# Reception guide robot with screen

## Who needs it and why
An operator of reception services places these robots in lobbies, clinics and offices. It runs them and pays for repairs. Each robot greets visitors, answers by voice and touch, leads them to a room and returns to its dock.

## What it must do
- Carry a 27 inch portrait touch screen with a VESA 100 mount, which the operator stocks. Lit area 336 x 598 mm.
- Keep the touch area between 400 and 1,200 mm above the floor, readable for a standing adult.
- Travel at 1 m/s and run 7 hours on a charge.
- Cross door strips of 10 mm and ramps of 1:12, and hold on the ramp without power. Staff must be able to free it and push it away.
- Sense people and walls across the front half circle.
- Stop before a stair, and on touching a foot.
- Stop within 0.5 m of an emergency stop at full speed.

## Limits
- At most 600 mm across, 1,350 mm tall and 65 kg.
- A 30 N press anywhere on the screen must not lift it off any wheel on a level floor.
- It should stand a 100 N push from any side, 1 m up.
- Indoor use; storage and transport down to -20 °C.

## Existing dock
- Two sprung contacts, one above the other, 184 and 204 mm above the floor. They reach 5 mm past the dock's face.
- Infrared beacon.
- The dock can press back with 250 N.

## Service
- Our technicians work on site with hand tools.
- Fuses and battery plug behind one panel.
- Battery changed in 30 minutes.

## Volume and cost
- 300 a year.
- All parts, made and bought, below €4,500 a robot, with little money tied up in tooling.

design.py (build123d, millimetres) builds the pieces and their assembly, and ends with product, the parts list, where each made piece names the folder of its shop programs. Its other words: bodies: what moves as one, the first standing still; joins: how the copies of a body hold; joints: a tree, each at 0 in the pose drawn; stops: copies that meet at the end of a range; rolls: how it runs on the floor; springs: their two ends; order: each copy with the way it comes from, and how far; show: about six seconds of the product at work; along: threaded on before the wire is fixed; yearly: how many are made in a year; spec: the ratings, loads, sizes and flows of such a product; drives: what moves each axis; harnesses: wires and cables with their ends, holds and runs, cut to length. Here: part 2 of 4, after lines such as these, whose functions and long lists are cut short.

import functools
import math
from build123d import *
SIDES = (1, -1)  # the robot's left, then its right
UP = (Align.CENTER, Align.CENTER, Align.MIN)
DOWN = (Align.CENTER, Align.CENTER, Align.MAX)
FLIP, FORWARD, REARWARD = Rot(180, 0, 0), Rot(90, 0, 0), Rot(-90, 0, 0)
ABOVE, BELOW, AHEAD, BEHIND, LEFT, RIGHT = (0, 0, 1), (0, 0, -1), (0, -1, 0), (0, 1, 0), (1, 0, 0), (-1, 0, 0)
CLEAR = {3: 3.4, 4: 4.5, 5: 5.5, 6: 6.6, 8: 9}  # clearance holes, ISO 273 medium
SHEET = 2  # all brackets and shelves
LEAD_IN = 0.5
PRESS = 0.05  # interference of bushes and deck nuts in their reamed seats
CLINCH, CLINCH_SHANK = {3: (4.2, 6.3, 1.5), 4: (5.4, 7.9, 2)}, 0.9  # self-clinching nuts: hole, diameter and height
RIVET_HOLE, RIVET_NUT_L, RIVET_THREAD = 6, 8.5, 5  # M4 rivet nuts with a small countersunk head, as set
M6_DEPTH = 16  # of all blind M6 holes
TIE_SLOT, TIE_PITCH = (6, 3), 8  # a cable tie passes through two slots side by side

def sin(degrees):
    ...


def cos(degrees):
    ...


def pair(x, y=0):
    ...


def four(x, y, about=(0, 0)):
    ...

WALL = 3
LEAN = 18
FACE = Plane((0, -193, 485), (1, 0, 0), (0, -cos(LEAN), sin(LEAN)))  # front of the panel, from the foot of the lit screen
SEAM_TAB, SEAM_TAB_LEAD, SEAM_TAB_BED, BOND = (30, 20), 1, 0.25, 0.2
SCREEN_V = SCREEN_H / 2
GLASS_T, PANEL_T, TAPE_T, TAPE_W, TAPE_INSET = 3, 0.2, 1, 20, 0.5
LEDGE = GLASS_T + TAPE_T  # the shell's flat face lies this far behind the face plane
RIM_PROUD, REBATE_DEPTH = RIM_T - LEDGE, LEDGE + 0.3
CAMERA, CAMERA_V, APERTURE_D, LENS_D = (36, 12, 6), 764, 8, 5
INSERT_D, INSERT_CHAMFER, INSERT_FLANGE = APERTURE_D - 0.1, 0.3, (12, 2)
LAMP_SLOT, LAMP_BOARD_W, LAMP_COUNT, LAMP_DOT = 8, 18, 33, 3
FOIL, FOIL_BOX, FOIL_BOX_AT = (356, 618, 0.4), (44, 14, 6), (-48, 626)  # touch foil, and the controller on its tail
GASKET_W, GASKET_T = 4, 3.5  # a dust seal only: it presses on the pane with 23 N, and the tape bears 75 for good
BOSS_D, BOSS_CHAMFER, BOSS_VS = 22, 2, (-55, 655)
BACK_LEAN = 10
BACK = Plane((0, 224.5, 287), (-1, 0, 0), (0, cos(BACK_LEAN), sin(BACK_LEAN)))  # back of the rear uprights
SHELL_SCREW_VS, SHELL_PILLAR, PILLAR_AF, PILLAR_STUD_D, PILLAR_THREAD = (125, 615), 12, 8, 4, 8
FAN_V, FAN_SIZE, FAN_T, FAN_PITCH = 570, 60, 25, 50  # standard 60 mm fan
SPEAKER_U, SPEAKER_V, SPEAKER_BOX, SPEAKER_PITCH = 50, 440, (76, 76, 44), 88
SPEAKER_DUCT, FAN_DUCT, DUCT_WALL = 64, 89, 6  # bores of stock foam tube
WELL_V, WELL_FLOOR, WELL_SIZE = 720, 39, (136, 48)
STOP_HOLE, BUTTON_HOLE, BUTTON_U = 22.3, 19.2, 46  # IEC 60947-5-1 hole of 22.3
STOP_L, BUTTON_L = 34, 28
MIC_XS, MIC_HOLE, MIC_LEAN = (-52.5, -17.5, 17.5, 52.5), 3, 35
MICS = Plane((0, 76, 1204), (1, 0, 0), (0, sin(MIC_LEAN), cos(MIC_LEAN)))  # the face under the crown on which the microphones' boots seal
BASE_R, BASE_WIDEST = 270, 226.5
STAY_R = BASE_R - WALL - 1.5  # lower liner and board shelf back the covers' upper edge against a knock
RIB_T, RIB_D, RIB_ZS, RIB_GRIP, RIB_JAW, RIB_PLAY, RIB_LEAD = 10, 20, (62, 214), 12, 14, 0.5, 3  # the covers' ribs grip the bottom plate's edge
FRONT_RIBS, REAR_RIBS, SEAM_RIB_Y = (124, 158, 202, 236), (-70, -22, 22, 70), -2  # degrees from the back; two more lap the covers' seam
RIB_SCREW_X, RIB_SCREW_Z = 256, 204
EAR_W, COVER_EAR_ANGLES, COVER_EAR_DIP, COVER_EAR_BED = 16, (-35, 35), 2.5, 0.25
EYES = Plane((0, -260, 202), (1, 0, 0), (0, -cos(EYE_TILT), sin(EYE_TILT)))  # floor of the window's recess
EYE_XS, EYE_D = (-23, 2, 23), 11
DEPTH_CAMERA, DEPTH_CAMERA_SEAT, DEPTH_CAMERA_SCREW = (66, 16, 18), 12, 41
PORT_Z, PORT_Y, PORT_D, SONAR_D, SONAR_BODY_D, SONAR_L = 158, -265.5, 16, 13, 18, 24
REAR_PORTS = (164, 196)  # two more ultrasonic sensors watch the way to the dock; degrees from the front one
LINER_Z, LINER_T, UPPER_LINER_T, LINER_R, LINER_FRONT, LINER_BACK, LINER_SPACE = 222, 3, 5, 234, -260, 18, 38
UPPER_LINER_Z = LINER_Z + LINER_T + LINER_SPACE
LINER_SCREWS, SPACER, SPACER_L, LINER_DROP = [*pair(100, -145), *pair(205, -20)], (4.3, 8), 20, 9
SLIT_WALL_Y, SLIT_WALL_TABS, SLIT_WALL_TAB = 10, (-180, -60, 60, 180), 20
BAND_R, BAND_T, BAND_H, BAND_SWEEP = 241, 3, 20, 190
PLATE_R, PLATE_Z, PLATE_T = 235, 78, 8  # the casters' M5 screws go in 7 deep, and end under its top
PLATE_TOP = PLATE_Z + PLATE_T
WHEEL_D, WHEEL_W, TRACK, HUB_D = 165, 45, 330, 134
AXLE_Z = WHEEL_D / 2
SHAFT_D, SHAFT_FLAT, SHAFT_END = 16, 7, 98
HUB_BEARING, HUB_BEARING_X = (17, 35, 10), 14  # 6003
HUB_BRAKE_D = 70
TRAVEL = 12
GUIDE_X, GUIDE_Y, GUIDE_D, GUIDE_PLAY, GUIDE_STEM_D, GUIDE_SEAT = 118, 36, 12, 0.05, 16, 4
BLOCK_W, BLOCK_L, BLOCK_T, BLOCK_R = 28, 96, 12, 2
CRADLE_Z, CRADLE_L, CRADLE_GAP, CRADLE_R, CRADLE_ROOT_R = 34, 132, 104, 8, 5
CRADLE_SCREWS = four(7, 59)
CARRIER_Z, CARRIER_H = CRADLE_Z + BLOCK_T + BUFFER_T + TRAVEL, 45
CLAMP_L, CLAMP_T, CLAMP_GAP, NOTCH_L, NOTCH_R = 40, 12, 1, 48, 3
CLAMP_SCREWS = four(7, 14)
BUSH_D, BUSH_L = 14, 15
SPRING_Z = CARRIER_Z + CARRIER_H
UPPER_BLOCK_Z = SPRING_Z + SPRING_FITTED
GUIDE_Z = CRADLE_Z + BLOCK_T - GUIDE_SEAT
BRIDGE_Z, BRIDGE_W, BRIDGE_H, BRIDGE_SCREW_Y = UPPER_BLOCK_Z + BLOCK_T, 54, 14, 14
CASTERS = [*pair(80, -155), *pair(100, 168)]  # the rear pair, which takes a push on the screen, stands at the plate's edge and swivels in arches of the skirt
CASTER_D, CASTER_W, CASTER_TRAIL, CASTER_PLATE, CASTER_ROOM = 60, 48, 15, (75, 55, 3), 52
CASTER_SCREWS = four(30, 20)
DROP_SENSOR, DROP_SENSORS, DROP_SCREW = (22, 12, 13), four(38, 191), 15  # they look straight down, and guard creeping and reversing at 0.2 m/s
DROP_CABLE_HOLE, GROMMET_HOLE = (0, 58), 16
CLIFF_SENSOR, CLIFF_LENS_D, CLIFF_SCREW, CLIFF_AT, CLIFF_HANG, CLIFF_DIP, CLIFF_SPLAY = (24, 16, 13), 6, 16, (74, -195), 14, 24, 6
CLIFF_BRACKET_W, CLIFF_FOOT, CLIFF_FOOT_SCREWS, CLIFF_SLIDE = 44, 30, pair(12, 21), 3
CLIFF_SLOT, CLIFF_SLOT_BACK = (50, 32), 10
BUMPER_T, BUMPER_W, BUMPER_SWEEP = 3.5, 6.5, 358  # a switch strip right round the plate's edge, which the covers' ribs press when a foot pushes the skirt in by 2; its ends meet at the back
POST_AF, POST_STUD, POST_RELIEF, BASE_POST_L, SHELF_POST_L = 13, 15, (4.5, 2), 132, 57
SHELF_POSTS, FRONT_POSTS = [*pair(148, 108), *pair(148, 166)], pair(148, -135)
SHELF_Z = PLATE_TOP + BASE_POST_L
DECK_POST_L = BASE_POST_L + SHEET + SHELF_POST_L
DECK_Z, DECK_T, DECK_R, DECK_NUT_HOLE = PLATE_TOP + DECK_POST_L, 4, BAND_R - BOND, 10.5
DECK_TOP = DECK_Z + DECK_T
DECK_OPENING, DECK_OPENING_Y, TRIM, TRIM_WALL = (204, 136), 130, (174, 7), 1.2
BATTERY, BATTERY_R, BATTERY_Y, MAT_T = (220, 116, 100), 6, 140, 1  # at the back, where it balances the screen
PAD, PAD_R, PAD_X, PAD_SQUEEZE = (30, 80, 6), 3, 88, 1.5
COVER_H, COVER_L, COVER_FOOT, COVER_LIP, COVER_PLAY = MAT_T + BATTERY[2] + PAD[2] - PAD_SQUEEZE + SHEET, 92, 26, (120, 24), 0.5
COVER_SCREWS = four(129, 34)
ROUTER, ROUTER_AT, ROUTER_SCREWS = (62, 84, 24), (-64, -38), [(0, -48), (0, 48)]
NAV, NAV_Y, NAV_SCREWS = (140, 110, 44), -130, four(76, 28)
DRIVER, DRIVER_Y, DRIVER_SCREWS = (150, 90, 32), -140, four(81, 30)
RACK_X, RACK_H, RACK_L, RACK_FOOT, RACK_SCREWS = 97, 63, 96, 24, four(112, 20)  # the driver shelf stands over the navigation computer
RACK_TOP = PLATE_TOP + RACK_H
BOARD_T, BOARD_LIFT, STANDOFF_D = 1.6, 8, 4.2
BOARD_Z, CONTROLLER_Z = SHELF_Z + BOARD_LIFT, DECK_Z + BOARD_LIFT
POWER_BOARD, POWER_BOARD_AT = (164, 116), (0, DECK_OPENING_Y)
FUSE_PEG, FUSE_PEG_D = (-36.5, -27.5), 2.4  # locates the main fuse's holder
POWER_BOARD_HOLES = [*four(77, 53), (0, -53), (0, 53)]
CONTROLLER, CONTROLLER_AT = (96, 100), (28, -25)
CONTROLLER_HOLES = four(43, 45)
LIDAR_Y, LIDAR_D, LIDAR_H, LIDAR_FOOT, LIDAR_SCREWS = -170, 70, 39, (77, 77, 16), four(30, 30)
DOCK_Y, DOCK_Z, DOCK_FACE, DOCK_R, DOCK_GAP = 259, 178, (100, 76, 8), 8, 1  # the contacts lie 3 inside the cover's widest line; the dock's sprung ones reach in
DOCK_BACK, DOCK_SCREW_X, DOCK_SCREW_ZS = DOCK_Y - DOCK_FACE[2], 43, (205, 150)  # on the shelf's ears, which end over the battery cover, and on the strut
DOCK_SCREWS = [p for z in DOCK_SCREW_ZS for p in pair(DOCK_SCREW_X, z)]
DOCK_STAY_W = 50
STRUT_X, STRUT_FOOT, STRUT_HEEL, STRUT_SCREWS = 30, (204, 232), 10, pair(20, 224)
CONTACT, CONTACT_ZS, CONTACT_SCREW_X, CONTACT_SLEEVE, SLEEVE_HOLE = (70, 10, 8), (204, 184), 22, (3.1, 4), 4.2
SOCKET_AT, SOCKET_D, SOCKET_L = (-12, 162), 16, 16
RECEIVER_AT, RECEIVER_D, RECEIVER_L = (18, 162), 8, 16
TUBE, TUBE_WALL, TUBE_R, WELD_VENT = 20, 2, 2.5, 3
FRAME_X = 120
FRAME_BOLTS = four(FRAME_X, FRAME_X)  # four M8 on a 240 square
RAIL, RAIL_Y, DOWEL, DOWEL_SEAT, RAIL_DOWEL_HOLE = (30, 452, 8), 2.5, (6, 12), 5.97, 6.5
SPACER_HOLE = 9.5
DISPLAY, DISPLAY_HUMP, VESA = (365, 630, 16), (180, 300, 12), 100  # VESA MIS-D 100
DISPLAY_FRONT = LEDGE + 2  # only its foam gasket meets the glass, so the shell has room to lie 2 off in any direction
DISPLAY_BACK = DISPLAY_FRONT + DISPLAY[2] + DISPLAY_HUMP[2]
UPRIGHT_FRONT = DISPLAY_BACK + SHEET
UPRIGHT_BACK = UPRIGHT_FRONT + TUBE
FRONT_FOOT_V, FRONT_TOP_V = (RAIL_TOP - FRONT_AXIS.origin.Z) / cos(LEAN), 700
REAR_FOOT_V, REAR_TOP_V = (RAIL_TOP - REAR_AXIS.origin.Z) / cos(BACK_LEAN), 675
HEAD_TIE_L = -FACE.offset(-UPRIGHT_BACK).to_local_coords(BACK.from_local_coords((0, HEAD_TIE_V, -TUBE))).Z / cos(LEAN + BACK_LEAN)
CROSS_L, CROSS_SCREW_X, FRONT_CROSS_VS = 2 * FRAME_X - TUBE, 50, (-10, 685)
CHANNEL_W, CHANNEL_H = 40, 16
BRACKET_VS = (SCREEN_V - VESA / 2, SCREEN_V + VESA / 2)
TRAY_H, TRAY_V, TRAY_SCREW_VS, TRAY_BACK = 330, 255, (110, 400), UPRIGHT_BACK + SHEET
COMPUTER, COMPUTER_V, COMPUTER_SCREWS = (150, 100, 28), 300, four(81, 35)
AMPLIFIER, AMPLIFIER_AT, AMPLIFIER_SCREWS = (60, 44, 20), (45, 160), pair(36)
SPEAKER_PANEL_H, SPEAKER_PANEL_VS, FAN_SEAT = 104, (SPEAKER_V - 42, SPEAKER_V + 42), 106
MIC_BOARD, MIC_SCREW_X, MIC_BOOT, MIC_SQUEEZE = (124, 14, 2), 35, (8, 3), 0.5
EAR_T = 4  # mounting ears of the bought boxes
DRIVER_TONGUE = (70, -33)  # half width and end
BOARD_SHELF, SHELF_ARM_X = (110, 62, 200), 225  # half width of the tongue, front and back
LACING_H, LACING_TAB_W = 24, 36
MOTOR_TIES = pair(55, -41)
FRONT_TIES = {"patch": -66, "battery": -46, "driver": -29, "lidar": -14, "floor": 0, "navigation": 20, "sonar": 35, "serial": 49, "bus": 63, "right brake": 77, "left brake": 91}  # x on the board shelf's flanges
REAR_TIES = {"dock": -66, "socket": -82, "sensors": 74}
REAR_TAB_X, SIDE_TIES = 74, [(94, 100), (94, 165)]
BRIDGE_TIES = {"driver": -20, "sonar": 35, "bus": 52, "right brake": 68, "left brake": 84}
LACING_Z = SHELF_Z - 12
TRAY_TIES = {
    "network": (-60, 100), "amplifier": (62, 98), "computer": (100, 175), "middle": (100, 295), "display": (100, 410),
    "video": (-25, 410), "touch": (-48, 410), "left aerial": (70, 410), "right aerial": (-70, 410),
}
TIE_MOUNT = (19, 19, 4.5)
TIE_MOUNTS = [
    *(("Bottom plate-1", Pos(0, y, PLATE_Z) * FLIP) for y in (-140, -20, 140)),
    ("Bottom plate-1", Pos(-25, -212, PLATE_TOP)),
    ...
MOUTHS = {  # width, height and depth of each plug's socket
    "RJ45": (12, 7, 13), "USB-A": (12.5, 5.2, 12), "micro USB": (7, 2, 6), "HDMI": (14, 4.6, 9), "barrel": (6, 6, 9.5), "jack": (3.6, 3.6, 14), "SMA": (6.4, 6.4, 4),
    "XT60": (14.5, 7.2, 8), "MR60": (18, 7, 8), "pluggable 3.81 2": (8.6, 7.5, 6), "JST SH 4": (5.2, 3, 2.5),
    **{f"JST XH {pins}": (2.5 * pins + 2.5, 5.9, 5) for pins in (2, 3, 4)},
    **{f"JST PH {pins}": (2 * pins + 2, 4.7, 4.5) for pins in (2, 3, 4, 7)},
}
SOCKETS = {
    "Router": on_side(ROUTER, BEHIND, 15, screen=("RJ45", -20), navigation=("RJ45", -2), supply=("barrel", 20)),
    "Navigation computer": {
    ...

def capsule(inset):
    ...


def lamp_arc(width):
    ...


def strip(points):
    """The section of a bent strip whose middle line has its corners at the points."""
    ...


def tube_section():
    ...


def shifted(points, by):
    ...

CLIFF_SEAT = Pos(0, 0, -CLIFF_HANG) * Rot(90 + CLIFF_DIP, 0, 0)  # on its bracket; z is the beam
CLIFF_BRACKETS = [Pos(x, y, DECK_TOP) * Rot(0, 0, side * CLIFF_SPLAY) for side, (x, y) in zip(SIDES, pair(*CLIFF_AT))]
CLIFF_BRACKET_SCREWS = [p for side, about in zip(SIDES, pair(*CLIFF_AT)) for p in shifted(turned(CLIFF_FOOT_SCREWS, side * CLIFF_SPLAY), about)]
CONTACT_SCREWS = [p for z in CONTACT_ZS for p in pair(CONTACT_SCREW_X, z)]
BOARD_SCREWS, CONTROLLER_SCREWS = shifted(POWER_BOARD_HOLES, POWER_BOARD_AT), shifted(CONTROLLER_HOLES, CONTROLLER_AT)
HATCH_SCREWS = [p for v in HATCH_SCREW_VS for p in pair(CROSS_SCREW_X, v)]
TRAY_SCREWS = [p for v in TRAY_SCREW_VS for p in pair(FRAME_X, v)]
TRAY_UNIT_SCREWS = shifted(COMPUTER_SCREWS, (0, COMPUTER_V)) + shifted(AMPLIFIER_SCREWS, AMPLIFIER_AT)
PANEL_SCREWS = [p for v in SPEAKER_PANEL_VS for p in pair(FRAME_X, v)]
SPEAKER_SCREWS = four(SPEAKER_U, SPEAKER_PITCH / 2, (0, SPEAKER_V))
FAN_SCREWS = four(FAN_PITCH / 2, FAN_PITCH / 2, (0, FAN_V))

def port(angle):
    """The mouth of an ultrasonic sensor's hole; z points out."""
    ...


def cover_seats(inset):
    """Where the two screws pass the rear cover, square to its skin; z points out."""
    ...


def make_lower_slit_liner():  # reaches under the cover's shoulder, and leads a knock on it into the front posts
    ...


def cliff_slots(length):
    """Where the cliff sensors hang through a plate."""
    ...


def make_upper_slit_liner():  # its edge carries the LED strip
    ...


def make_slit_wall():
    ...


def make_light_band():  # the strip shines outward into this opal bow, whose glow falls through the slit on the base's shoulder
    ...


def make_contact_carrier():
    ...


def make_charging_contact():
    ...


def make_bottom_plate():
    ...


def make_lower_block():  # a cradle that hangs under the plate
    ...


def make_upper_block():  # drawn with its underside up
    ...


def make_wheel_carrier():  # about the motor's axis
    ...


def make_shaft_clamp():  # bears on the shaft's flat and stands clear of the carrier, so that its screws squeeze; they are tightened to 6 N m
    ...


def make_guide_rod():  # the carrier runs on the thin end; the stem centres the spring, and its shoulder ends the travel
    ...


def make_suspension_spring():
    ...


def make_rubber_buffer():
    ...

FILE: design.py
def channel(width, height):
    half = (width - SHEET) / 2
    return strip([(-half, height), (-half, SHEET / 2), (half, SHEET / 2), (half, height)])


def make_suspension_bridge():
    with BuildPart() as bridge:
        extrude(Plane.YZ * channel(BRIDGE_W, BRIDGE_H), GUIDE_X + BLOCK_W / 2, both=True)
        with Locations(four(GUIDE_X, BRIDGE_SCREW_Y)):
            Hole(7 / 2)
        extrude(tie_slots((x, 0) for x in BRIDGE_TIES.values()), SHEET, mode=Mode.SUBTRACT)
    return bridge.part


def hex_post(length):
    """A hexagon pillar with an M6 stud below and a tapped hole above."""
    with BuildPart() as post:
        with BuildSketch(Plane.XZ):
            r, neck, relief = 6 / 2, POST_RELIEF[0] / 2, POST_RELIEF[1]
            Polygon((0, 0), (0, -POST_STUD), (neck, -POST_STUD), (r, r - neck - POST_STUD), (r, -relief), (neck, -relief), (neck, 0), align=None)
        revolve()
        with BuildSketch():
            RegularPolygon(POST_AF / 2, 6, major_radius=False)
        extrude(amount=length)
        with Locations((0, 0, length)):
            Hole(r, M6_DEPTH)
    return post.part


def make_base_post():
    return hex_post(BASE_POST_L)


def make_shelf_post():
    return hex_post(SHELF_POST_L)


def make_deck_post():
    return hex_post(DECK_POST_L)


def tie_slots(places):
    """For bundles that run along y."""
    with BuildSketch() as slots, Locations(list(places)), Locations(pair(TIE_PITCH / 2)):
        SlotOverall(*TIE_SLOT, rotation=90)
    return slots.sketch


def hat(x, top, foot):
    """A bent section with two legs and their feet turned out."""
    half = [(x + foot, SHEET / 2), (x, SHEET / 2), (x, top)]
    return strip([*half, *[(-u, z) for u, z in reversed(half)]])


def make_driver_shelf():  # with its four screws out it slides forward with the driver, and lays the navigation computer bare
    (tongue, end), top = DRIVER_TONGUE, RACK_H - SHEET
    with BuildPart() as shelf:
        extrude(Plane.XZ * hat(RACK_X, top + SHEET / 2, RACK_FOOT), RACK_L / 2, both=True)
        with BuildSketch(Plane.XY.offset(top)):  # the motor leads are tied to this tongue
            RectangleRounded(2 * tongue, end - DRIVER_Y, 5, align=(Align.CENTER, Align.MIN))
            add(tie_slots(shifted(MOTOR_TIES, (0, -DRIVER_Y))), mode=Mode.SUBTRACT)
        extrude(amount=SHEET)
        with Locations(RACK_SCREWS):
            Hole(CLEAR[5] / 2)
        with Locations(DRIVER_SCREWS):
            Hole(CLINCH[4][0] / 2)
    return shelf.part


def shelf_ears():
    """The place of the screw in each of the board shelf's ears, with z out: for the front cover, the rear cover and the contact carrier."""
    front = [Pos(x, SEAM_RIB_Y + RIB_T / 2, z) * FORWARD for x, z in pair(RIB_SCREW_X, RIB_SCREW_Z)]
    dock = [Pos(x, DOCK_BACK, z) * REARWARD for x, z in DOCK_SCREWS[:2]]
    return front + cover_seats(WALL + COVER_EAR_BED) + dock


def make_board_shelf():  # its wings and its tail back the rear cover, and its ears hold both covers' upper edge; the cables are tied to its flanges
    (tongue, front, back), neck = BOARD_SHELF, 8
    ears = [Plane(Pos(0, 0, -SHELF_Z) * seat).offset(-SHEET / 2) for seat in shelf_ears()]
    with BuildPart() as shelf:
        with BuildSketch() as outline:
            Circle(STAY_R)
            with Locations((0, back - neck)):
                Rectangle(2 * BASE_R, back - 3 * neck, align=(Align.CENTER, Align.MAX), mode=Mode.INTERSECT)
            with Locations((0, front + neck)):
                Rectangle(2 * SHELF_ARM_X, back, align=(Align.CENTER, Align.MAX), mode=Mode.SUBTRACT)
            for width, end in ((2 * DOCK_SCREW_X, DOCK_BACK - 2 * neck), (DOCK_STAY_W, STAY_R - 0.5)):
                with Locations((0, end)):
                    Rectangle(width, back - front, align=(Align.CENTER, Align.MAX))
            fillet([corner for corner in outline.vertices() if corner.Y > front or abs(corner.X) < RIB_SCREW_X], 5)
            with Locations(SHELF_POSTS):
                Circle(7 / 2, mode=Mode.SUBTRACT)
        extrude(amount=SHEET)
        for x, y, half in ((0, front + SHEET / 2, tongue), *((x, y, LACING_TAB_W / 2) for x, y in pair(REAR_TAB_X, back - SHEET / 2))):
            extrude(Plane.YZ.offset(x) * strip([(POWER_BOARD_AT[1], SHEET / 2), (y, SHEET / 2), (y, SHEET - LACING_H)]), half, both=True)
        extrude(tie_slots(SIDE_TIES), SHEET, mode=Mode.SUBTRACT)
        for y, ties in ((front, FRONT_TIES), (back, REAR_TIES)):
            extrude(Plane.XZ.offset(-y) * tie_slots((x, LACING_Z - SHELF_Z) for x in ties.values()), SHEET, both=True, mode=Mode.SUBTRACT)
        for k, seat in enumerate(ears):
            out = Vector(seat.z_dir.X, seat.z_dir.Y).normalized()
            rise, lean = SHEET / 2 - seat.origin.Z, -seat.z_dir.Z / seat.z_dir.dot(out)
            extrude(Plane(seat.origin, out, out.cross(Vector(ABOVE))) * strip([(-70 if k > 1 else -20, rise), (lean * rise, rise), (-lean * EAR_W / 2, -EAR_W / 2)]), EAR_W / 2, both=True)
            with Locations(seat):
                Hole((CLINCH[4][0] if k > 1 else CLEAR[5]) / 2, SHEET)
        with Locations(BOARD_SCREWS):
            Hole(STANDOFF_D / 2)  # for self-clinching M3 standoffs
    return shelf.part


def make_dock_strut():  # backs the contact carrier's foot, and comes off with it when the battery is changed
    (front, back), tab, screw_h = STRUT_FOOT, DOCK_BACK - SHEET / 2, DOCK_SCREW_ZS[1] - PLATE_TOP
    low, high, neck = screw_h - EAR_W / 2, screw_h + EAR_W / 2, tab - EAR_W / 2
    with BuildPart() as strut:
        extrude(Plane.XZ.offset(-neck) * channel(2 * STRUT_X + SHEET, high), neck - front)
        with BuildSketch(Plane.YZ):
            Polygon((front, 0), (back, 0), (back, STRUT_HEEL), (neck, low), (neck, high), (back, high), (front, STRUT_HEEL), align=None)
        extrude(amount=DOCK_SCREW_X, both=True, mode=Mode.INTERSECT)
        for side in SIDES:
            extrude(Plane.XY.offset(screw_h) * strip([(side * STRUT_X, neck), (side * STRUT_X, tab), (side * (DOCK_SCREW_X + EAR_W / 2), tab)]), EAR_W / 2, both=True)
        with Locations(Plane.XZ.offset(-tab)), Locations(pair(DOCK_SCREW_X, screw_h)):
            Hole(CLINCH[4][0] / 2, SHEET)
        with Locations(STRUT_SCREWS):
            Hole(CLEAR[5] / 2)
    return strut.part


def make_battery_cover():  # with its screws out, and the contact carrier and its strut off, it slides out backward with the pack, between the posts and under the shelf
    x, y, top = BATTERY[0] / 2 + COVER_PLAY + SHEET / 2, BATTERY[1] / 2 + COVER_PLAY + SHEET / 2, COVER_H - SHEET / 2
    with BuildPart() as cover:
        extrude(Plane.XZ * hat(x, top, COVER_FOOT), COVER_L / 2, both=True)
        extrude(Plane.YZ * strip([(-y, top - COVER_LIP[1]), (-y, top), (y, top), (y, top - COVER_LIP[1])]), COVER_LIP[0] / 2, both=True)
        with Locations(COVER_SCREWS):
            Hole(CLEAR[5] / 2)
    return cover.part


def make_battery_mat():  # keeps the pack off the tapped holes of the plate
    with BuildPart() as mat:
        with BuildSketch():
            RectangleRounded(*BATTERY[:2], BATTERY_R)
        extrude(amount=MAT_T)
    return mat.part


def make_battery_pad():  # drawn as cut; the cover squeezes it by a quarter
    with BuildPart() as pad:
        with BuildSketch():
            RectangleRounded(*PAD[:2], PAD_R)
        extrude(amount=PAD[2])
    return pad.part


def make_cliff_bracket():  # about the point of the deck over the sensor's seat; it slides on its slots to centre the fan in the slit
    leaf = Plane(CLIFF_SEAT).offset(-SHEET / 2)
    heel, toe = leaf.origin + leaf.y_dir * (SHEET / 2 - leaf.origin.Z) / cos(CLIFF_DIP), leaf.origin - leaf.y_dir * CLIFF_SENSOR[1] / 2
    with BuildPart() as bracket:
        extrude(Plane.YZ * strip([(CLIFF_FOOT, SHEET / 2), (heel.Y, heel.Z), (toe.Y, toe.Z)]), CLIFF_BRACKET_W / 2, both=True)
        with BuildSketch(), Locations(CLIFF_FOOT_SCREWS):
            SlotCenterToCenter(2 * CLIFF_SLIDE, CLEAR[3], rotation=90)
        extrude(amount=SHEET, mode=Mode.SUBTRACT)
        with Locations(leaf), Locations(pair(CLIFF_SCREW)):
            Hole(CLINCH[3][0] / 2, SHEET)
    return bracket.part


def make_top_deck():
    with BuildPart() as deck:
        with BuildSketch():
            Circle(DECK_R)
            with Locations((0, DECK_OPENING_Y)):
                RectangleRounded(*DECK_OPENING, 15, mode=Mode.SUBTRACT)  # the whole power board lies under it, and lifts out through it
            add(cliff_slots(CLIFF_SLOT[1]), mode=Mode.SUBTRACT)
        extrude(amount=DECK_T)
        for d, places in (
            (7, SHELF_POSTS + FRONT_POSTS),
            (DECK_NUT_HOLE, FRAME_BOLTS),  # for self-clinching M8 nuts
            (DOWEL_SEAT, pair(FRAME_X)),
            (STANDOFF_D, CONTROLLER_SCREWS),
            (4, LINER_SCREWS + shifted(ROUTER_SCREWS, ROUTER_AT)),
            (3, CLIFF_BRACKET_SCREWS),
            (CLEAR[3], shifted(LIDAR_SCREWS, (0, LIDAR_Y))),
        ):
            with Locations(places):
                Hole(d / 2)
    return deck.part


def bare_board(size, holes):
    with BuildPart() as board:
        with BuildSketch():
            RectangleRounded(*size, 3)
            with Locations(holes):
                Circle(3.2 / 2, mode=Mode.SUBTRACT)
        extrude(amount=BOARD_T)
    return board.part


def make_power_board():
    with BuildPart() as board:
        add(bare_board(POWER_BOARD, POWER_BOARD_HOLES))
        with Locations(FUSE_PEG):
            Hole(FUSE_PEG_D / 2)
    return board.part


def make_controller_board():
    return bare_board(CONTROLLER, CONTROLLER_HOLES)


def make_lamp_board():  # the dotted arc that glows through the foot of the black panel
    with BuildPart() as board:
        extrude(lamp_arc(LAMP_BOARD_W), BOARD_T, dir=(0, 0, 1))
    return board.part


# ---------------------------------------------------------------- Upper frame


def make_foot_rail():
    with BuildPart() as rail:
        with BuildSketch():
            with Locations((0, RAIL_Y)):
                RectangleRounded(*RAIL[:2], 10)
            with Locations((0, FRAME_X), (0, -FRAME_X)):
                Circle(10 / 2, mode=Mode.SUBTRACT)
        extrude(amount=RAIL[2])
        Hole(RAIL_DOWEL_HOLE / 2)
    return rail.part


def upright(foot, top, lean, holes):
    """A tube along y with its foot cut level. holes: height, diameter and the wall, 1 for +z and -1 for -z."""
    with BuildPart() as tube:
        extrude(Plane.XZ.offset(-top) * tube_section(), top - foot + TUBE)
        split(bisect_by=Plane((0, foot, 0), z_dir=(0, cos(lean), sin(lean))))
        for v, d, wall in holes:
            with Locations(Pos(0, v, wall * TUBE / 2) * Rot(90 - 90 * wall, 0, 0)):
                CounterSinkHole(d / 2, d / 2 + LEAD_IN, 2 * TUBE_WALL, 90) if d == RIVET_HOLE else Hole(d / 2, 2 * TUBE_WALL)
    return tube.part


FRONT_UPRIGHT_HOLES = [
    *((v, RIVET_HOLE, 1) for v in BRACKET_VS), *((v, RIVET_HOLE, -1) for v in TRAY_SCREW_VS),
    *((v, CLEAR[5], 1) for v in BOSS_VS), *((v, SPACER_HOLE, -1) for v in BOSS_VS),  # a spacer takes the screw's force past the hollow
]
REAR_UPRIGHT_HOLES = [*((v, RIVET_HOLE, 1) for v in SHELL_SCREW_VS), *((v, RIVET_HOLE, -1) for v in SPEAKER_PANEL_VS)]


def make_front_upright():
    return upright(FRONT_FOOT_V, FRONT_TOP_V, LEAN, FRONT_UPRIGHT_HOLES)


def make_rear_upright():
    return upright(REAR_FOOT_V, REAR_TOP_V, BACK_LEAN, REAR_UPRIGHT_HOLES)


def make_head_tie():
    return upright(-HEAD_TIE_L, 0, LEAN + BACK_LEAN, [(-HEAD_TIE_L / 2, WELD_VENT, 1)])


def make_cross_tube():  # holes that take no rivet nut vent the weld
    with BuildPart() as tube:
        extrude(Plane.YZ * tube_section(), CROSS_L / 2, both=True)
        with Locations(pair(CROSS_SCREW_X)), Locations(Pos(0, 0, TUBE / 2), Pos(0, 0, -TUBE / 2) * FLIP):
            CounterSinkHole(RIVET_HOLE / 2, RIVET_HOLE / 2 + LEAD_IN, 2 * TUBE_WALL, 90)
    return tube.part


def make_display_bracket():
    with BuildPart() as bracket:
        extrude(Plane.YZ * channel(CHANNEL_W, CHANNEL_H), CROSS_L / 2 - 3, both=True)
        with BuildSketch():
            RectangleRounded(2 * FRAME_X + TUBE + 4, CHANNEL_W - 12, 3)
        extrude(amount=SHEET)
        with BuildSketch():
            with Locations(pair(FRAME_X)):
                SlotOverall(8, CLEAR[4])
            with Locations(pair(VESA / 2)):
                Circle(5 / 2)
        extrude(amount=SHEET, mode=Mode.SUBTRACT)
    return bracket.part


def make_computer_tray():
    with BuildPart() as tray:
        with BuildSketch():
            with Locations((0, TRAY_V)):
                RectangleRounded(2 * FRAME_X + TUBE, TRAY_H, 5)
            with Locations(TRAY_SCREWS):
                Circle(CLEAR[5] / 2, mode=Mode.SUBTRACT)
            with Locations(TRAY_UNIT_SCREWS):
                Circle(CLINCH[4][0] / 2, mode=Mode.SUBTRACT)
            add(tie_slots(TRAY_TIES.values()), mode=Mode.SUBTRACT)
        extrude(amount=SHEET)
    return tray.part


def make_speaker_panel():  # its tongue carries the fan
    with BuildPart() as panel:
        with BuildSketch() as outline:
            with Locations((0, SPEAKER_V)):
                Rectangle(2 * FRAME_X + TUBE, SPEAKER_PANEL_H)
                Rectangle(FAN_SEAT, FAN_V - SPEAKER_V + FAN_SEAT / 2, align=(Align.CENTER, Align.MIN))
            fillet(outline.vertices(), 5)
            with Locations((0, FAN_V)):
                Circle(FAN_SIZE / 2 - 2, mode=Mode.SUBTRACT)
            with Locations(PANEL_SCREWS):
                Circle(CLEAR[5] / 2, mode=Mode.SUBTRACT)
            with Locations(SPEAKER_SCREWS + FAN_SCREWS):
                Circle(CLINCH[4][0] / 2, mode=Mode.SUBTRACT)
        extrude(amount=SHEET)
    return panel.part


def make_microphone_bracket():  # bonded under the crown on pins through the sound holes; it gives each microphone a sealed way of its own
    stand = MIC_BOOT[1] - MIC_SQUEEZE
    with BuildPart() as bracket:
        with BuildSketch():
            RectangleRounded(*MIC_BOARD[:2], 2)
        extrude(amount=20)
        add(MICS.location.inverse() * capsule(WALL + BOND), mode=Mode.INTERSECT)
        with Locations([(x, 0) for x in MIC_XS]):
            Hole(MIC_HOLE / 2)
        with Locations([(x, y, -stand) for x, y in pair(MIC_SCREW_X)]):
            Cylinder(4, stand, align=UP)
            Cylinder(2.3 / 2, 9, align=UP, mode=Mode.SUBTRACT)
    return bracket.part


def make_microphone_boot():  # drawn as cut; the array's screws squeeze it by a sixth
    with BuildPart() as boot:
        Cylinder(MIC_BOOT[0] / 2, MIC_BOOT[1], align=UP)
        Hole(MIC_HOLE / 2)
    return boot.part




def ring(bore, outside, height):
    with BuildPart() as part:
        Cylinder(outside / 2, height, align=UP)
        Hole(bore / 2)
    return part.part


def stepped(steps, bore=0):
    """A round part along z from steps of diameter, from and to."""
    with BuildPart() as part:
        for d, low, high in steps:
            with Locations((0, 0, low)):
                Cylinder(d / 2, high - low, align=UP)
        if bore:
            Hole(bore / 2)
    return part.part


def socket_mouths(unit):
    with BuildPart() as mouths:
        for plug, mouth in SOCKETS[unit].values():
            width, height, depth = MOUTHS[plug]
            with BuildSketch(mouth):
                Circle(width / 2) if width == height else Rectangle(width, height)
            extrude(amount=-depth)
    return mouths.part


def make_hub_motor_stator():  # hollow shaft and wound stator, along x about the middle of the wheel
    end, seat = SHAFT_END - TRACK / 2, GUIDE_X - TRACK / 2
    with BuildPart() as stator:
        add(stepped([(SHAFT_D - 0.02, end, -32), (HUB_BEARING[0], -32, 19), (22, -9, 9), (80, -3, 3)]), rotation=(0, 90, 0))
        with BuildSketch(Plane.YZ):
            Circle(58)
            Circle(36, mode=Mode.SUBTRACT)
            with PolarLocations(52, 27):
                Rectangle(16, 3, mode=Mode.SUBTRACT)
        extrude(amount=14, both=True)
        with Locations((seat, 0, SHAFT_FLAT)):
            Box(BLOCK_W + 0.4, SHAFT_D, 2, align=UP, mode=Mode.SUBTRACT)
        with Locations(Plane.YZ.offset(end)):
            Hole(4.5, 55)
    return stator.part


def make_hub_motor_rotor():  # magnet ring and both covers
    half, seat, lip = WHEEL_W / 2, HUB_BEARING[1] / 2 + 0.02, HUB_BEARING_X + HUB_BEARING[2] / 2 + 0.05
    with BuildPart() as rotor:
        with BuildSketch():
            Rectangle(WHEEL_W, HUB_D / 2, align=(Align.CENTER, Align.MIN))
            room = [(lip, 0), (lip, seat), (10, seat), (10, seat + 4), (18, seat + 8), (18, 58.6)]
            Polygon(*room, *[(-x, r) for x, r in reversed(room)], align=None, mode=Mode.SUBTRACT)
            Rectangle(half, HUB_BEARING[0] / 2 + 0.5, align=(Align.MAX, Align.MIN), mode=Mode.SUBTRACT)
        revolve(axis=Axis.X)
        with BuildSketch(Plane.YZ.offset(-half)), PolarLocations(62, 6):
            Circle(3.5)
        extrude(amount=-1.5)
    return rotor.part


def make_hub_brake():  # magnet body, armature and disc as one
    with BuildPart() as brake:
        add(stepped([(HUB_BRAKE_D, 3, 17.5)], 22))
        add(stepped([(52, 8.5, 17.5)]), mode=Mode.SUBTRACT)
    return brake.part


def make_tyre():
    with BuildPart() as tyre:
        with BuildSketch() as tread:
            with Locations((0, HUB_D / 2)):
                Rectangle(WHEEL_W, (WHEEL_D - HUB_D) / 2, align=(Align.CENTER, Align.MIN))
            fillet(tread.vertices().group_by(Axis.Y)[-1], 10)
            with Locations(pair(6, WHEEL_D / 2)):
                Rectangle(2.5, 4, mode=Mode.SUBTRACT)
        revolve(axis=Axis.X)
    return tyre.part


def make_caster_plate():  # top plate, upper race and king pin
    with BuildPart() as plate:
        with BuildSketch():
            RectangleRounded(*CASTER_PLATE[:2], 6)
            with Locations(CASTER_SCREWS):
                Circle(CLEAR[5] / 2, mode=Mode.SUBTRACT)
        extrude(amount=-CASTER_PLATE[2])
        add(stepped([(46, -7, -CASTER_PLATE[2]), (20, -11, -7), (34, -14, -11)]))
    return plate.part


def make_caster_fork():
    axle = CASTER_D / 2 - PLATE_Z
    with BuildPart() as fork:
        add(stepped([(46, -17, -7.05)]))
        with BuildSketch(Plane.YZ):
            Polygon((-18, -16), (CASTER_TRAIL - 8, axle - 6), (CASTER_TRAIL + 10, axle), (20, -16), align=None)
            with Locations((CASTER_TRAIL, axle)):
                Circle(10)
                Circle(4.03, mode=Mode.SUBTRACT)
        extrude(amount=5.9, both=True)
        add(stepped([(20.06, -11, -7), (34.06, -14.05, -10.95)]), mode=Mode.SUBTRACT)
    return fork.part


def make_caster_wheel():  # twin wheels on their axle
    with BuildPart() as wheel:
        with BuildSketch() as half:
            with Locations((6, 0)):
                Rectangle(CASTER_W / 2 - 6, CASTER_D / 2, align=Align.MIN)
            fillet(half.vertices().group_by(Axis.Y)[-1], 4)
            with Locations((CASTER_W / 2, 15)):
                Rectangle(6, 14, mode=Mode.SUBTRACT)
            Rectangle(6, 4, align=Align.MIN)
            mirror(about=Plane.YZ)
        revolve(axis=Axis.X)
    return wheel.part


def cased_unit(name, size, screws, fins=0):
    """A bought box on z = 0 with a mounting ear under each screw, its sockets, and cooling grooves in its lid."""
    with BuildPart() as unit:
        with BuildSketch():
            RectangleRounded(*size[:2], 3)
        extrude(amount=size[2])
        with BuildSketch(), Locations(screws):
            RectangleRounded(13, 13, 2)
            Circle(CLEAR[4] / 2, mode=Mode.SUBTRACT)
        extrude(amount=EAR_T)
        add(socket_mouths(name), mode=Mode.SUBTRACT)
        if fins:
            with Locations((0, 0, size[2])), GridLocations(size[0] / (fins + 1), 0, fins, 1):
                Box(5, size[1], 5, align=DOWN, mode=Mode.SUBTRACT)
    return unit.part


def make_speaker():
    with BuildPart() as speaker:
        add(cased_unit("Speaker", SPEAKER_BOX, [(0, side * SPEAKER_PITCH / 2) for side in SIDES]))
        with Locations((0, 0, SPEAKER_BOX[2])):
            Cone(10, 31, 9, align=DOWN, mode=Mode.SUBTRACT)
    return speaker.part


def slab(size, radius):
    with BuildPart() as part:
        with BuildSketch():
            RectangleRounded(*size[:2], radius)
        extrude(amount=size[2])
    return part.part


def make_lidar():  # hangs head down
    with BuildPart() as lidar:
        with BuildSketch():
            RectangleRounded(*LIDAR_FOOT[:2], 10)
        extrude(amount=-LIDAR_FOOT[2])
        Cylinder(LIDAR_D / 2, LIDAR_H, align=DOWN)
        fillet(lidar.edges().sort_by(Axis.Z)[0], 2)
        with Locations(LIDAR_SCREWS):
            Hole(3 / 2, 8)
    return lidar.part


def make_depth_camera():
    with BuildPart() as camera:
        with BuildSketch(Plane.XY.offset(-2.3)):
            SlotOverall(*DEPTH_CAMERA[:2])
        extrude(amount=0.3 - DEPTH_CAMERA[2])
        with BuildSketch(Plane.XY.offset(-DEPTH_CAMERA_SEAT)):
            SlotCenterToCenter(2 * DEPTH_CAMERA_SCREW, 9)
            with Locations(pair(DEPTH_CAMERA_SCREW)):
                Circle(CLEAR[3] / 2, mode=Mode.SUBTRACT)
        extrude(amount=-2)
        with Locations([(x, 0, -0.3) for x in EYE_XS]):
            Cylinder(EYE_D / 2 - 0.3, 2, align=DOWN)
        add(socket_mouths("Depth camera"), mode=Mode.SUBTRACT)
    return camera.part


def make_drop_sensor():
    with BuildPart() as sensor:
        with BuildSketch():
            SlotCenterToCenter(2 * DROP_SCREW, 8)
            with Locations(pair(DROP_SCREW)):
                Circle(CLEAR[3] / 2, mode=Mode.SUBTRACT)
        extrude(amount=-2)
        Box(*DROP_SENSOR, align=DOWN)
        with Locations([(side * 5, 0, -DROP_SENSOR[2]) for side in SIDES]):
            Cylinder(3, 1.5, align=DOWN)
        add(socket_mouths("Drop sensor"), mode=Mode.SUBTRACT)
    return sensor.part


def make_cliff_sensor():
    with BuildPart() as sensor:
        with BuildSketch():
            SlotCenterToCenter(2 * CLIFF_SCREW, 8)
            with Locations(pair(CLIFF_SCREW)):
                Circle(CLEAR[3] / 2, mode=Mode.SUBTRACT)
        extrude(amount=2)
        Box(*CLIFF_SENSOR, align=UP)
        with Locations([(side * 5, 0, CLIFF_SENSOR[2]) for side in SIDES]):
            Cylinder(CLIFF_LENS_D / 2, 1, align=UP)
        add(socket_mouths("Cliff sensor"), mode=Mode.SUBTRACT)
    return sensor.part


def make_bumper_strip():  # about the middle of the plate
    with BuildPart() as bumper:
        with BuildSketch(Plane.XZ.rotated((0, 0, 270 - BUMPER_SWEEP / 2))) as profile:
            with Locations((PLATE_R + BOND / 2, 0)):
                Rectangle(BUMPER_T, BUMPER_W, align=(Align.MIN, Align.CENTER))
            fillet(profile.vertices().group_by(Axis.X)[-1], 3)
        revolve(revolution_arc=BUMPER_SWEEP)
    return bumper.part


def make_touch_screen():  # about the foot of the screen
    with BuildPart() as foil:
        with BuildSketch(Plane.XY.offset(-GLASS_T)):
            with Locations((0, SCREEN_V)):
                RectangleRounded(*FOIL[:2], 1)
            with Locations(FOIL_BOX_AT):
                Rectangle(FOIL_BOX[0] - 10, 30, align=(Align.CENTER, Align.MAX))
        extrude(amount=-FOIL[2])
        with Locations((*FOIL_BOX_AT, -GLASS_T)):
            Box(*FOIL_BOX, align=DOWN)
        add(socket_mouths("Touch screen"), mode=Mode.SUBTRACT)
    return foil.part

def make_display_gasket():  # drawn as cut; the display squeezes it by a quarter
    with BuildPart() as gasket:
        with BuildSketch():
            Rectangle(*FOIL[:2])
            Rectangle(FOIL[0] - 2 * GASKET_W, FOIL[1] - 2 * GASKET_W, mode=Mode.SUBTRACT)
        extrude(amount=-GASKET_T)
    return gasket.part


def foam_duct(bore, place):  # cut a third longer, and drawn as the rear shell squeezes it
    with BuildPart() as duct:
        add(ring(bore, bore + 2 * DUCT_WALL, 90))
        add(place.inverse() * capsule(WALL / 2), mode=Mode.INTERSECT)
    return duct.part


def make_display():  # LCD in its steel tray
    with BuildPart() as display:
        with BuildSketch(Plane.XY.offset(-DISPLAY_FRONT)):
            RectangleRounded(*DISPLAY[:2], 3)
        extrude(amount=-DISPLAY[2])
        with BuildSketch(Plane.XY.offset(-DISPLAY_BACK)):
            RectangleRounded(*DISPLAY_HUMP[:2], 6)
        extrude(amount=DISPLAY_HUMP[2])
        with Locations((0, 0, -DISPLAY_BACK)), GridLocations(VESA, VESA, 2, 2):
            Hole(4 / 2, 10)
        add(socket_mouths("Display"), mode=Mode.SUBTRACT)
    return display.part


def make_face_camera():
    seat = LEDGE + WALL + INSERT_FLANGE[1]
    with BuildPart() as camera:
        add(stepped([(LENS_D - 0.1, -seat, RIM_PROUD - 1)]))
        with Locations((0, -2, -seat)):
            Box(*CAMERA, align=DOWN)
        add(socket_mouths("Face camera"), mode=Mode.SUBTRACT)
    return camera.part


def make_microphone_array():
    with BuildPart() as array:
        with BuildSketch():
            RectangleRounded(*MIC_BOARD[:2], 2)
            with Locations(pair(MIC_SCREW_X)):
                Circle(CLEAR[3] / 2, mode=Mode.SUBTRACT)
        extrude(amount=MIC_BOARD[2])
        with Locations([(x, 0, MIC_BOARD[2]) for x in MIC_XS]):
            Hole(1 / 2, 1)
        Box(12, 10, 5, align=DOWN)
        add(socket_mouths("Microphone array"), mode=Mode.SUBTRACT)
    return array.part


def make_fan():
    with BuildPart() as fan:
        with BuildSketch():
            RectangleRounded(FAN_SIZE, FAN_SIZE, 4)
            Circle(FAN_SIZE / 2 - 2, mode=Mode.SUBTRACT)
            Circle(12)
            with GridLocations(FAN_PITCH, FAN_PITCH, 2, 2):
                Circle(CLEAR[4] / 2, mode=Mode.SUBTRACT)
        extrude(amount=FAN_T)
        with PolarLocations(20, 4):
            Box(18, 3, 2, align=UP)
        with Locations((0, 0, FAN_T / 2 + 1)), PolarLocations(18, 7):
            Box(16, 16, 1, rotation=(50, 0, 0))
    return fan.part


def make_stop_button():
    with BuildPart() as button:
        add(stepped([(20, -STOP_L, -14), (22, -14, 0), (30, 0, 7), (18, 7, 15), (38, 15, 27)]))
        fillet(button.edges().sort_by(Axis.Z)[-1], 7)
        add(socket_mouths("Emergency stop button"), mode=Mode.SUBTRACT)
    return button.part


def push_button(name):
    with BuildPart() as button:
        add(stepped([(17, -BUTTON_L, -14), (19, -14, 0), (22, 0, 2), (15, 2, 3)]))
        add(socket_mouths(name), mode=Mode.SUBTRACT)
    return button.part


def make_ultrasonic_sensor():
    with BuildPart() as sensor:
        add(stepped([(SONAR_D, -SONAR_L / 2, -0.5), (SONAR_BODY_D, -SONAR_L, -SONAR_L / 2)]))
        add(socket_mouths("Ultrasonic sensor"), mode=Mode.SUBTRACT)
    return sensor.part


def make_sensor_sleeve():  # its lip closes behind the sensor, which a finger would else push in
    lip = -SONAR_L - 2
    with BuildPart() as sleeve:
        add(stepped([(PORT_D - 0.1, -4.5, 0), (SONAR_BODY_D + 4, lip, -4.5)], SONAR_D))
        add(stepped([(SONAR_BODY_D, -SONAR_L, -SONAR_L / 2), (SONAR_BODY_D - 2, lip, -SONAR_L)]), mode=Mode.SUBTRACT)
    return sleeve.part


def make_edge_trim():  # about the edge that it covers; its lips close a little tighter than the deck is thick
    with BuildPart() as trim:
        with BuildSketch(Plane.YZ):
            with Locations((-TRIM_WALL, 0)):
                RectangleRounded(TRIM[1], DECK_T + 2 * TRIM_WALL, 1, align=(Align.MIN, Align.CENTER))
            Rectangle(TRIM[1], DECK_T - 0.4, align=(Align.MIN, Align.CENTER), mode=Mode.SUBTRACT)
        extrude(amount=TRIM[0] / 2, both=True)
    return trim.part


def make_tie_mount():
    with BuildPart() as mount:
        add(slab((*TIE_MOUNT[:2], 1.5), 2))
        Box(8, 8, TIE_MOUNT[2], align=UP)
        with Locations(Pos(0, 0, 1.5), Pos(0, 0, 1.5) * Rot(0, 0, 90)):
            Box(8, 4.5, 1.8, align=UP, mode=Mode.SUBTRACT)
    return mount.part


def make_charging_socket():
    with BuildPart() as socket:
        add(stepped([(12, -SOCKET_L, -12), (SOCKET_D, -12, 0), (19, 0, 2), (SOCKET_D, 2, 6)]))
        add(stepped([(12, -4, 6)]), mode=Mode.SUBTRACT)
        with Locations([(side * 3, 0, -4) for side in SIDES]):
            Cylinder(1.2, 7, align=UP)
    return socket.part


def hex_nut(thread, across, height=3):
    with BuildPart() as nut:
        with BuildSketch():
            RegularPolygon(across / 2, 6, major_radius=False)
            Circle(thread / 2, mode=Mode.SUBTRACT)
        extrude(amount=height)
    return nut.part


def clinch_nut(thread):
    hole, d, height = CLINCH[thread]
    return stepped([(hole, -CLINCH_SHANK, 0), (d, 0, height)], thread)


def make_rivet_nut():
    with BuildPart() as nut:
        Cylinder(RIVET_HOLE / 2, RIVET_NUT_L, align=DOWN)
        Cone(RIVET_HOLE / 2, RIVET_HOLE / 2 + LEAD_IN, LEAD_IN, align=DOWN)
        CounterBoreHole(4 / 2, CLEAR[4] / 2, RIVET_NUT_L - RIVET_THREAD)
    return nut.part


CAP_HEADS = {3: (5.5, 3, 2.5), 4: (7, 4, 3), 6: (10, 6, 5), 8: (13, 8, 6)}  # ISO 4762: diameter, height, key
BUTTON_HEADS = {3: (5.7, 1.65, 2), 4: (7.6, 2.2, 2.5), 5: (9.5, 2.75, 3)}  # ISO 7380


@functools.cache
def screw(thread, length, button=False):
    d, height, key = (BUTTON_HEADS if button else CAP_HEADS)[thread]
    r, tip = thread / 2, thread / 10
    with BuildPart() as part:
        with BuildSketch(Plane.XZ):
            with BuildLine():
                rim, crown = ((d / 2, 0.15 * height), (0.21 * d, height)) if button else ((d / 2, 0.9 * height), (0.45 * d, height))
                Polyline(crown, (0, height), (0, -length), (r - tip, -length), (r, tip - length), (r, 0), (d / 2, 0), rim)
                RadiusArc(crown, rim, 0.6 * d) if button else Line(crown, rim)
            make_face()
        revolve()
        with BuildSketch(Plane.XY.offset(height)):
            RegularPolygon(key / 2, 6, major_radius=False)
        extrude(amount=-0.55 * height, mode=Mode.SUBTRACT)
    return part.part


def make_tapping_screw():  # 2.9 x 9.5, pan head
    with BuildPart() as part:
        with BuildSketch(Plane.XZ):
            Polygon((0, -9.5), (0.3, -9.5), (1.45, -7.2), (1.45, 0), (2.75, 0), (2.75, 1.4), (1.8, 2.4), (0, 2.4), align=None)
        revolve()
    return part.part


def pillar(length):  # hexagon spacer, male and female
    with BuildPart() as part:
        with BuildSketch():
            RegularPolygon(PILLAR_AF / 2, 6, major_radius=False)
        extrude(amount=length)
        Cylinder(PILLAR_STUD_D / 2, PILLAR_THREAD, align=DOWN)
        with Locations((0, 0, length)):
            Hole(PILLAR_STUD_D / 2, PILLAR_THREAD)
    return part.part


# ---------------------------------------------------------------- Assembly


def at(points, z, plane=Plane.XY):
    """A place at each point, at height z over the plane."""
    return [plane.location * Pos(x, y, z) for x, y in points]


def facing_down(points, z, plane=Plane.XY):
    return [place * FLIP for place in at(points, z, plane)]


def both(places):
    """The places of the left suspension unit, then those of the right one, which is the same unit turned round."""
    return [Rot(0, 0, turn) * place for turn in (0, 180) for place in places]


PLACES = {  # of the units that have sockets
    "Router": [Pos(*ROUTER_AT, DECK_TOP)],
    "Navigation computer": [Pos(0, NAV_Y, PLATE_TOP)],
    "Motor driver": [Pos(0, DRIVER_Y, RACK_TOP)],
    "Drop sensor": [Pos(x, y, PLATE_Z) * Rot(0, 0, 180 * (y > 0)) for x, y in DROP_SENSORS],
    "Depth camera": [EYES.location],
    "Ultrasonic sensor": [port(angle) for angle in (0, *REAR_PORTS)],
    "Cliff sensor": [bracket * CLIFF_SEAT for bracket in CLIFF_BRACKETS],
    "Touch screen": [FACE.location],
    "Microphone array": at([(0, 0)], MIC_SQUEEZE - MIC_BOOT[1] - MIC_BOARD[2], MICS),
    "Display": at([(0, SCREEN_V)], 0, FACE),
    "Screen computer": [FACE.location * Pos(0, COMPUTER_V, -TRAY_BACK) * FLIP],
    "Amplifier": [FACE.location * Pos(*AMPLIFIER_AT, -TRAY_BACK) * FLIP],
    "Speaker": at(pair(-SPEAKER_U, SPEAKER_V), -TUBE, BACK),
    "Face camera": at([(0, CAMERA_V)], 0, FACE),
    "Emergency stop button": at([(0, WELL_V)], WELL_FLOOR, BACK),
    "Power switch": at([(BUTTON_U, WELL_V)], WELL_FLOOR, BACK),
    "Release button": at([(-BUTTON_U, WELL_V)], WELL_FLOOR, BACK),
}
CLINCH_NUTS = {  # M4, each on the far side of its sheet
    "Driver shelf-1": facing_down(shifted(DRIVER_SCREWS, (0, DRIVER_Y)), RACK_TOP - SHEET),
    "Board shelf-1": [seat * Pos(0, 0, -SHEET) * FLIP for seat in shelf_ears()[2:]],
    "Dock strut-1": at(DOCK_SCREWS[2:], SHEET - DOCK_BACK, Plane.XZ),
    "Computer tray-1": at(TRAY_UNIT_SCREWS, -UPRIGHT_BACK, FACE),
    "Speaker panel-1": facing_down(SPEAKER_SCREWS, -TUBE - SHEET, BACK) + at(FAN_SCREWS, -TUBE, BACK),
}
RIVET_NUTS = {
    **{f"Front upright-{k}": at([(x, v) for v in BRACKET_VS], -UPRIGHT_FRONT, FACE) + facing_down([(x, v) for v in TRAY_SCREW_VS], -UPRIGHT_BACK, FACE)
       for k, x in enumerate((FRAME_X, -FRAME_X), 1)},
    **{f"Rear upright-{k}": at([(u, v) for v in SHELL_SCREW_VS], 0, BACK) + facing_down([(u, v) for v in SPEAKER_PANEL_VS], -TUBE, BACK)
       for k, u in enumerate((-FRAME_X, FRAME_X), 1)},
    "Cross tube-3": at(HATCH_SCREWS[:2], 0, BACK),
    "Cross tube-4": at(HATCH_SCREWS[2:], 0, BACK),
}

if __name__ == "__main__":
    face, back, eyes, along_x = FACE.location, BACK.location, EYES.location, Rot(0, 90, 0)
    guides = [(GUIDE_X, side * GUIDE_Y) for side in SIDES]
    wheels = both([Pos(TRACK / 2, 0, AXLE_Z)])
    m3, m4, m4_long, m6 = screw(3, 6, True), screw(4, 8, True), screw(4, 10, True), screw(6, 16)
    seam_seats = [seat * FLIP for seat in shelf_ears()[:2]]
    ribs = [Pos(0, SEAM_RIB_Y) * p for p in both([FORWARD])] + [Rot(0, 0, 90 + angle) * FORWARD for angle in FRONT_RIBS + REAR_RIBS]
    microphones = Plane(PLACES["Microphone array"][0])
    speaker_ducts = [p * Pos(0, 0, SPEAKER_BOX[2]) * Rot(0, 0, turn) for p, turn in zip(PLACES["Speaker"], (0, 180))]
    fan_duct = back * Pos(0, FAN_V, -TUBE)

    assembly = Compound(children=[
        Pos(0, 0, PLATE_Z) * make_bottom_plate(),  # Bottom plate-1
        *(both([Pos(GUIDE_X, 0, CRADLE_Z)]) * make_lower_block()),  # Lower block
        *(both([Pos(GUIDE_X, 0, UPPER_BLOCK_Z) * FLIP]) * make_upper_block()),  # Upper block
        *(both(at(guides, GUIDE_Z)) * make_guide_rod()),  # Guide rod
        *(both(at(guides, BRIDGE_Z)) * m6),  # Upper guide screw
        *(both(facing_down(guides, CRADLE_Z)) * m6),  # Lower guide screw
        *(both(at(guides, SPRING_Z)) * make_suspension_spring()),  # Suspension spring
        *(both(at(guides, SPRING_Z + TRAVEL) + at(guides, CRADLE_Z + BLOCK_T)) * make_rubber_buffer()),  # Rubber buffer
        *(both([Pos(GUIDE_X, 0, AXLE_Z)]) * make_wheel_carrier()),  # Wheel carrier
        *(both(at(guides, SPRING_Z - BUSH_L) + at(guides, CARRIER_Z)) * ring(GUIDE_D + GUIDE_PLAY, BUSH_D + PRESS, BUSH_L)),  # Guide bush
        *(both([Pos(GUIDE_X, 0, AXLE_Z + SHAFT_FLAT)]) * make_shaft_clamp()),  # Shaft clamp
        *(both(at(shifted(CLAMP_SCREWS, (GUIDE_X, 0)), AXLE_Z + SHAFT_FLAT + CLAMP_T)) * screw(6, 25)),  # Clamp screw
        *(both(at(shifted(CRADLE_SCREWS, (GUIDE_X, 0)), PLATE_TOP)) * screw(6, 20)),  # Block screw
        *(wheels * make_hub_motor_stator()),  # Hub motor stator
        *([w * along_x * Pos(0, 0, side * HUB_BEARING_X - HUB_BEARING[2] / 2) for w in wheels for side in SIDES] * ring(*HUB_BEARING)),  # Hub bearing
        *([w * along_x * Pos(0, 0, -3 - BOARD_T) for w in wheels] * ring(22, 64, BOARD_T)),  # Hub encoder
        *([w * along_x for w in wheels] * make_hub_brake()),  # Hub brake
        *(wheels * make_hub_motor_rotor()),  # Hub motor rotor
        *(wheels * make_tyre()),  # Tyre
        Pos(0, 0, BRIDGE_Z) * make_suspension_bridge(),  # Suspension bridge-1
        *(at(four(GUIDE_X, BRIDGE_SCREW_Y), BRIDGE_Z + SHEET) * screw(6, 12)),  # Bridge screw
        *(at(CASTERS, PLATE_Z) * make_caster_plate()),  # Caster plate
        *(at(CASTERS, PLATE_Z) * make_caster_fork()),  # Caster fork
        *(at(shifted(CASTERS, (0, CASTER_TRAIL)), CASTER_D / 2) * make_caster_wheel()),  # Caster wheel
        *([p * FLIP for c in CASTERS for p in at(shifted(CASTER_SCREWS, c), PLATE_Z - CASTER_PLATE[2])] * screw(5, 10, True)),  # Caster screw
        *(PLACES["Drop sensor"] * make_drop_sensor()),  # Drop sensor
        *([p * FLIP for s in DROP_SENSORS for p in at(shifted(pair(DROP_SCREW), s), PLATE_Z - 2)] * m3),  # Drop sensor screw
        Pos(0, 0, PLATE_Z + PLATE_T / 2) * make_bumper_strip(),  # Bumper strip-1
        Pos(*DROP_CABLE_HOLE, PLATE_Z) * stepped([(18, -1.5, 0), (GROMMET_HOLE, 0, PLATE_T), (20, PLATE_T, PLATE_T + 1.5)], 11),  # Grommet-1
        *([place for places in CLINCH_NUTS.values() for place in places] * clinch_nut(4)),  # Clinch nut
        Pos(0, BATTERY_Y, PLATE_TOP) * make_battery_mat(),  # Battery mat-1
        Pos(0, BATTERY_Y, PLATE_TOP + MAT_T) * slab(BATTERY, BATTERY_R),  # Battery-1
        *(at(pair(PAD_X, BATTERY_Y), PLATE_TOP + COVER_H - SHEET - PAD[2]) * make_battery_pad()),  # Battery pad
        Pos(0, BATTERY_Y, PLATE_TOP) * make_battery_cover(),  # Battery cover-1
        *(at(shifted(COVER_SCREWS, (0, BATTERY_Y)), PLATE_TOP + SHEET) * m4),  # Battery cover screw
        PLACES["Router"][0] * cased_unit("Router", ROUTER, ROUTER_SCREWS),  # Router-1
        *(at(shifted(ROUTER_SCREWS, ROUTER_AT), DECK_TOP + EAR_T) * m4),  # Router screw
        PLACES["Navigation computer"][0] * cased_unit("Navigation computer", NAV, NAV_SCREWS, 13),  # Navigation computer-1
        *(at(shifted(NAV_SCREWS, (0, NAV_Y)), PLATE_TOP + EAR_T) * m4),  # Navigation computer screw
        *(at(SHELF_POSTS, PLATE_TOP) * make_base_post()),  # Base post
        *(at(SHELF_POSTS, SHELF_Z + SHEET) * make_shelf_post()),  # Shelf post
        *(at(FRONT_POSTS, PLATE_TOP) * make_deck_post()),  # Deck post
        *(facing_down(SHELF_POSTS + FRONT_POSTS, PLATE_Z) * hex_nut(6, 10, 5.2)),  # Post nut
        Pos(0, DRIVER_Y, PLATE_TOP) * make_driver_shelf(),  # Driver shelf-1
        *(at(shifted(RACK_SCREWS, (0, DRIVER_Y)), PLATE_TOP + SHEET) * m4),  # Driver shelf screw
        PLACES["Motor driver"][0] * cased_unit("Motor driver", DRIVER, DRIVER_SCREWS, 13),  # Motor driver-1
        *(at(shifted(DRIVER_SCREWS, (0, DRIVER_Y)), RACK_TOP + EAR_T) * m4),  # Motor driver screw
        Pos(0, 0, PLATE_TOP) * make_dock_strut(),  # Dock strut-1
        *(at(STRUT_SCREWS, PLATE_TOP + SHEET) * m4),  # Dock strut screw
        Plane.XZ.offset(-DOCK_Y).location * make_contact_carrier(),  # Contact carrier-1
        *(facing_down(DOCK_SCREWS, -DOCK_Y, Plane.XZ) * screw(4, 12, True)),  # Contact carrier screw
        *([Pos(0, DOCK_Y, z) * REARWARD for z in CONTACT_ZS] * make_charging_contact()),  # Charging contact
        *(at(CONTACT_SCREWS, -DOCK_Y, Plane.XZ) * ring(*CONTACT_SLEEVE, DOCK_FACE[2])),  # Contact sleeve
        *(at(CONTACT_SCREWS, -DOCK_BACK, Plane.XZ) * screw(3, 14)),  # Contact screw
        Pos(SOCKET_AT[0], DOCK_Y, SOCKET_AT[1]) * REARWARD * make_charging_socket(),  # Charging socket-1
        Pos(SOCKET_AT[0], DOCK_BACK, SOCKET_AT[1]) * FORWARD * hex_nut(SOCKET_D, 19),  # Socket nut-1
        Pos(RECEIVER_AT[0], DOCK_Y, RECEIVER_AT[1]) * REARWARD * stepped([(RECEIVER_D, -RECEIVER_L, 0), (11, 0, 1.5)]),  # Dock receiver-1
        Pos(RECEIVER_AT[0], DOCK_BACK, RECEIVER_AT[1]) * FORWARD * hex_nut(RECEIVER_D, 11),  # Receiver nut-1
        Pos(0, 0, SHELF_Z) * make_board_shelf(),  # Board shelf-1
        *((at(BOARD_SCREWS, SHELF_Z) + at(CONTROLLER_SCREWS, DECK_Z)) * ring(3, STANDOFF_D, BOARD_LIFT)),  # Board standoff
        Pos(*POWER_BOARD_AT, BOARD_Z) * make_power_board(),  # Power board-1
        Pos(*CONTROLLER_AT, CONTROLLER_Z) * Rot(0, 0, 180) * make_controller_board(),  # Controller board-1
        *((at(BOARD_SCREWS, BOARD_Z + BOARD_T) + at(CONTROLLER_SCREWS, CONTROLLER_Z + BOARD_T)) * m3),  # Board screw
        Pos(0, 0, DECK_Z) * make_top_deck(),  # Top deck-1
        *(at(SHELF_POSTS + FRONT_POSTS, DECK_TOP) * m6),  # Deck screw
        *(facing_down(FRAME_BOLTS, DECK_Z) * stepped([(DECK_NUT_HOLE + PRESS, -1.4, 0), (12.7, 0, 5.5)], 8)),  # Deck nut
        *(at(pair(FRAME_X), DECK_Z) * stepped([(DOWEL[0], 0, DOWEL[1])])),  # Dowel
        *([Pos(0, DECK_OPENING_Y, DECK_Z + DECK_T / 2) * p for p in both([Pos(0, DECK_OPENING[1] / 2)])] * make_edge_trim()),  # Edge trim
        *([place for _, place in TIE_MOUNTS] * make_tie_mount()),  # Tie mount
        Pos(0, LIDAR_Y, DECK_Z) * make_lidar(),  # Lidar-1
        *(at(shifted(LIDAR_SCREWS, (0, LIDAR_Y)), DECK_TOP) * screw(3, 10)),  # Sensor screw
        *(CLIFF_BRACKETS * make_cliff_bracket()),  # Cliff bracket
        *(at(CLIFF_BRACKET_SCREWS, DECK_TOP + SHEET) * m3),  # Cliff bracket screw
        *([p for s in PLACES["Cliff sensor"] for p in facing_down(pair(CLIFF_SCREW), -SHEET, Plane(s))] * clinch_nut(3)),  # Cliff sensor nut
        *(PLACES["Cliff sensor"] * make_cliff_sensor()),  # Cliff sensor
        *([p for s in PLACES["Cliff sensor"] for p in at(pair(CLIFF_SCREW), 2, Plane(s))] * m3),  # Cliff sensor screw
        Pos(0, 0, LINER_Z) * make_lower_slit_liner(),  # Lower slit liner-1
        Pos(0, 0, UPPER_LINER_Z) * make_upper_slit_liner(),  # Upper slit liner-1
        Pos(0, SLIT_WALL_Y, LINER_Z + LINER_T + LINER_SPACE / 2) * FORWARD * make_slit_wall(),  # Slit wall-1
        *(facing_down(LINER_SCREWS, DECK_Z) * ring(*SPACER, LINER_DROP)),  # Liner spacer
        *(at(LINER_SCREWS, LINER_Z + LINER_T) * ring(*SPACER, LINER_SPACE)),  # Slit spacer
        *(facing_down(LINER_SCREWS, LINER_Z) * screw(4, 60)),  # Liner screw
        Pos(0, 0, DECK_TOP - 0.5 - BAND_H) * make_light_band(),  # Light band-1
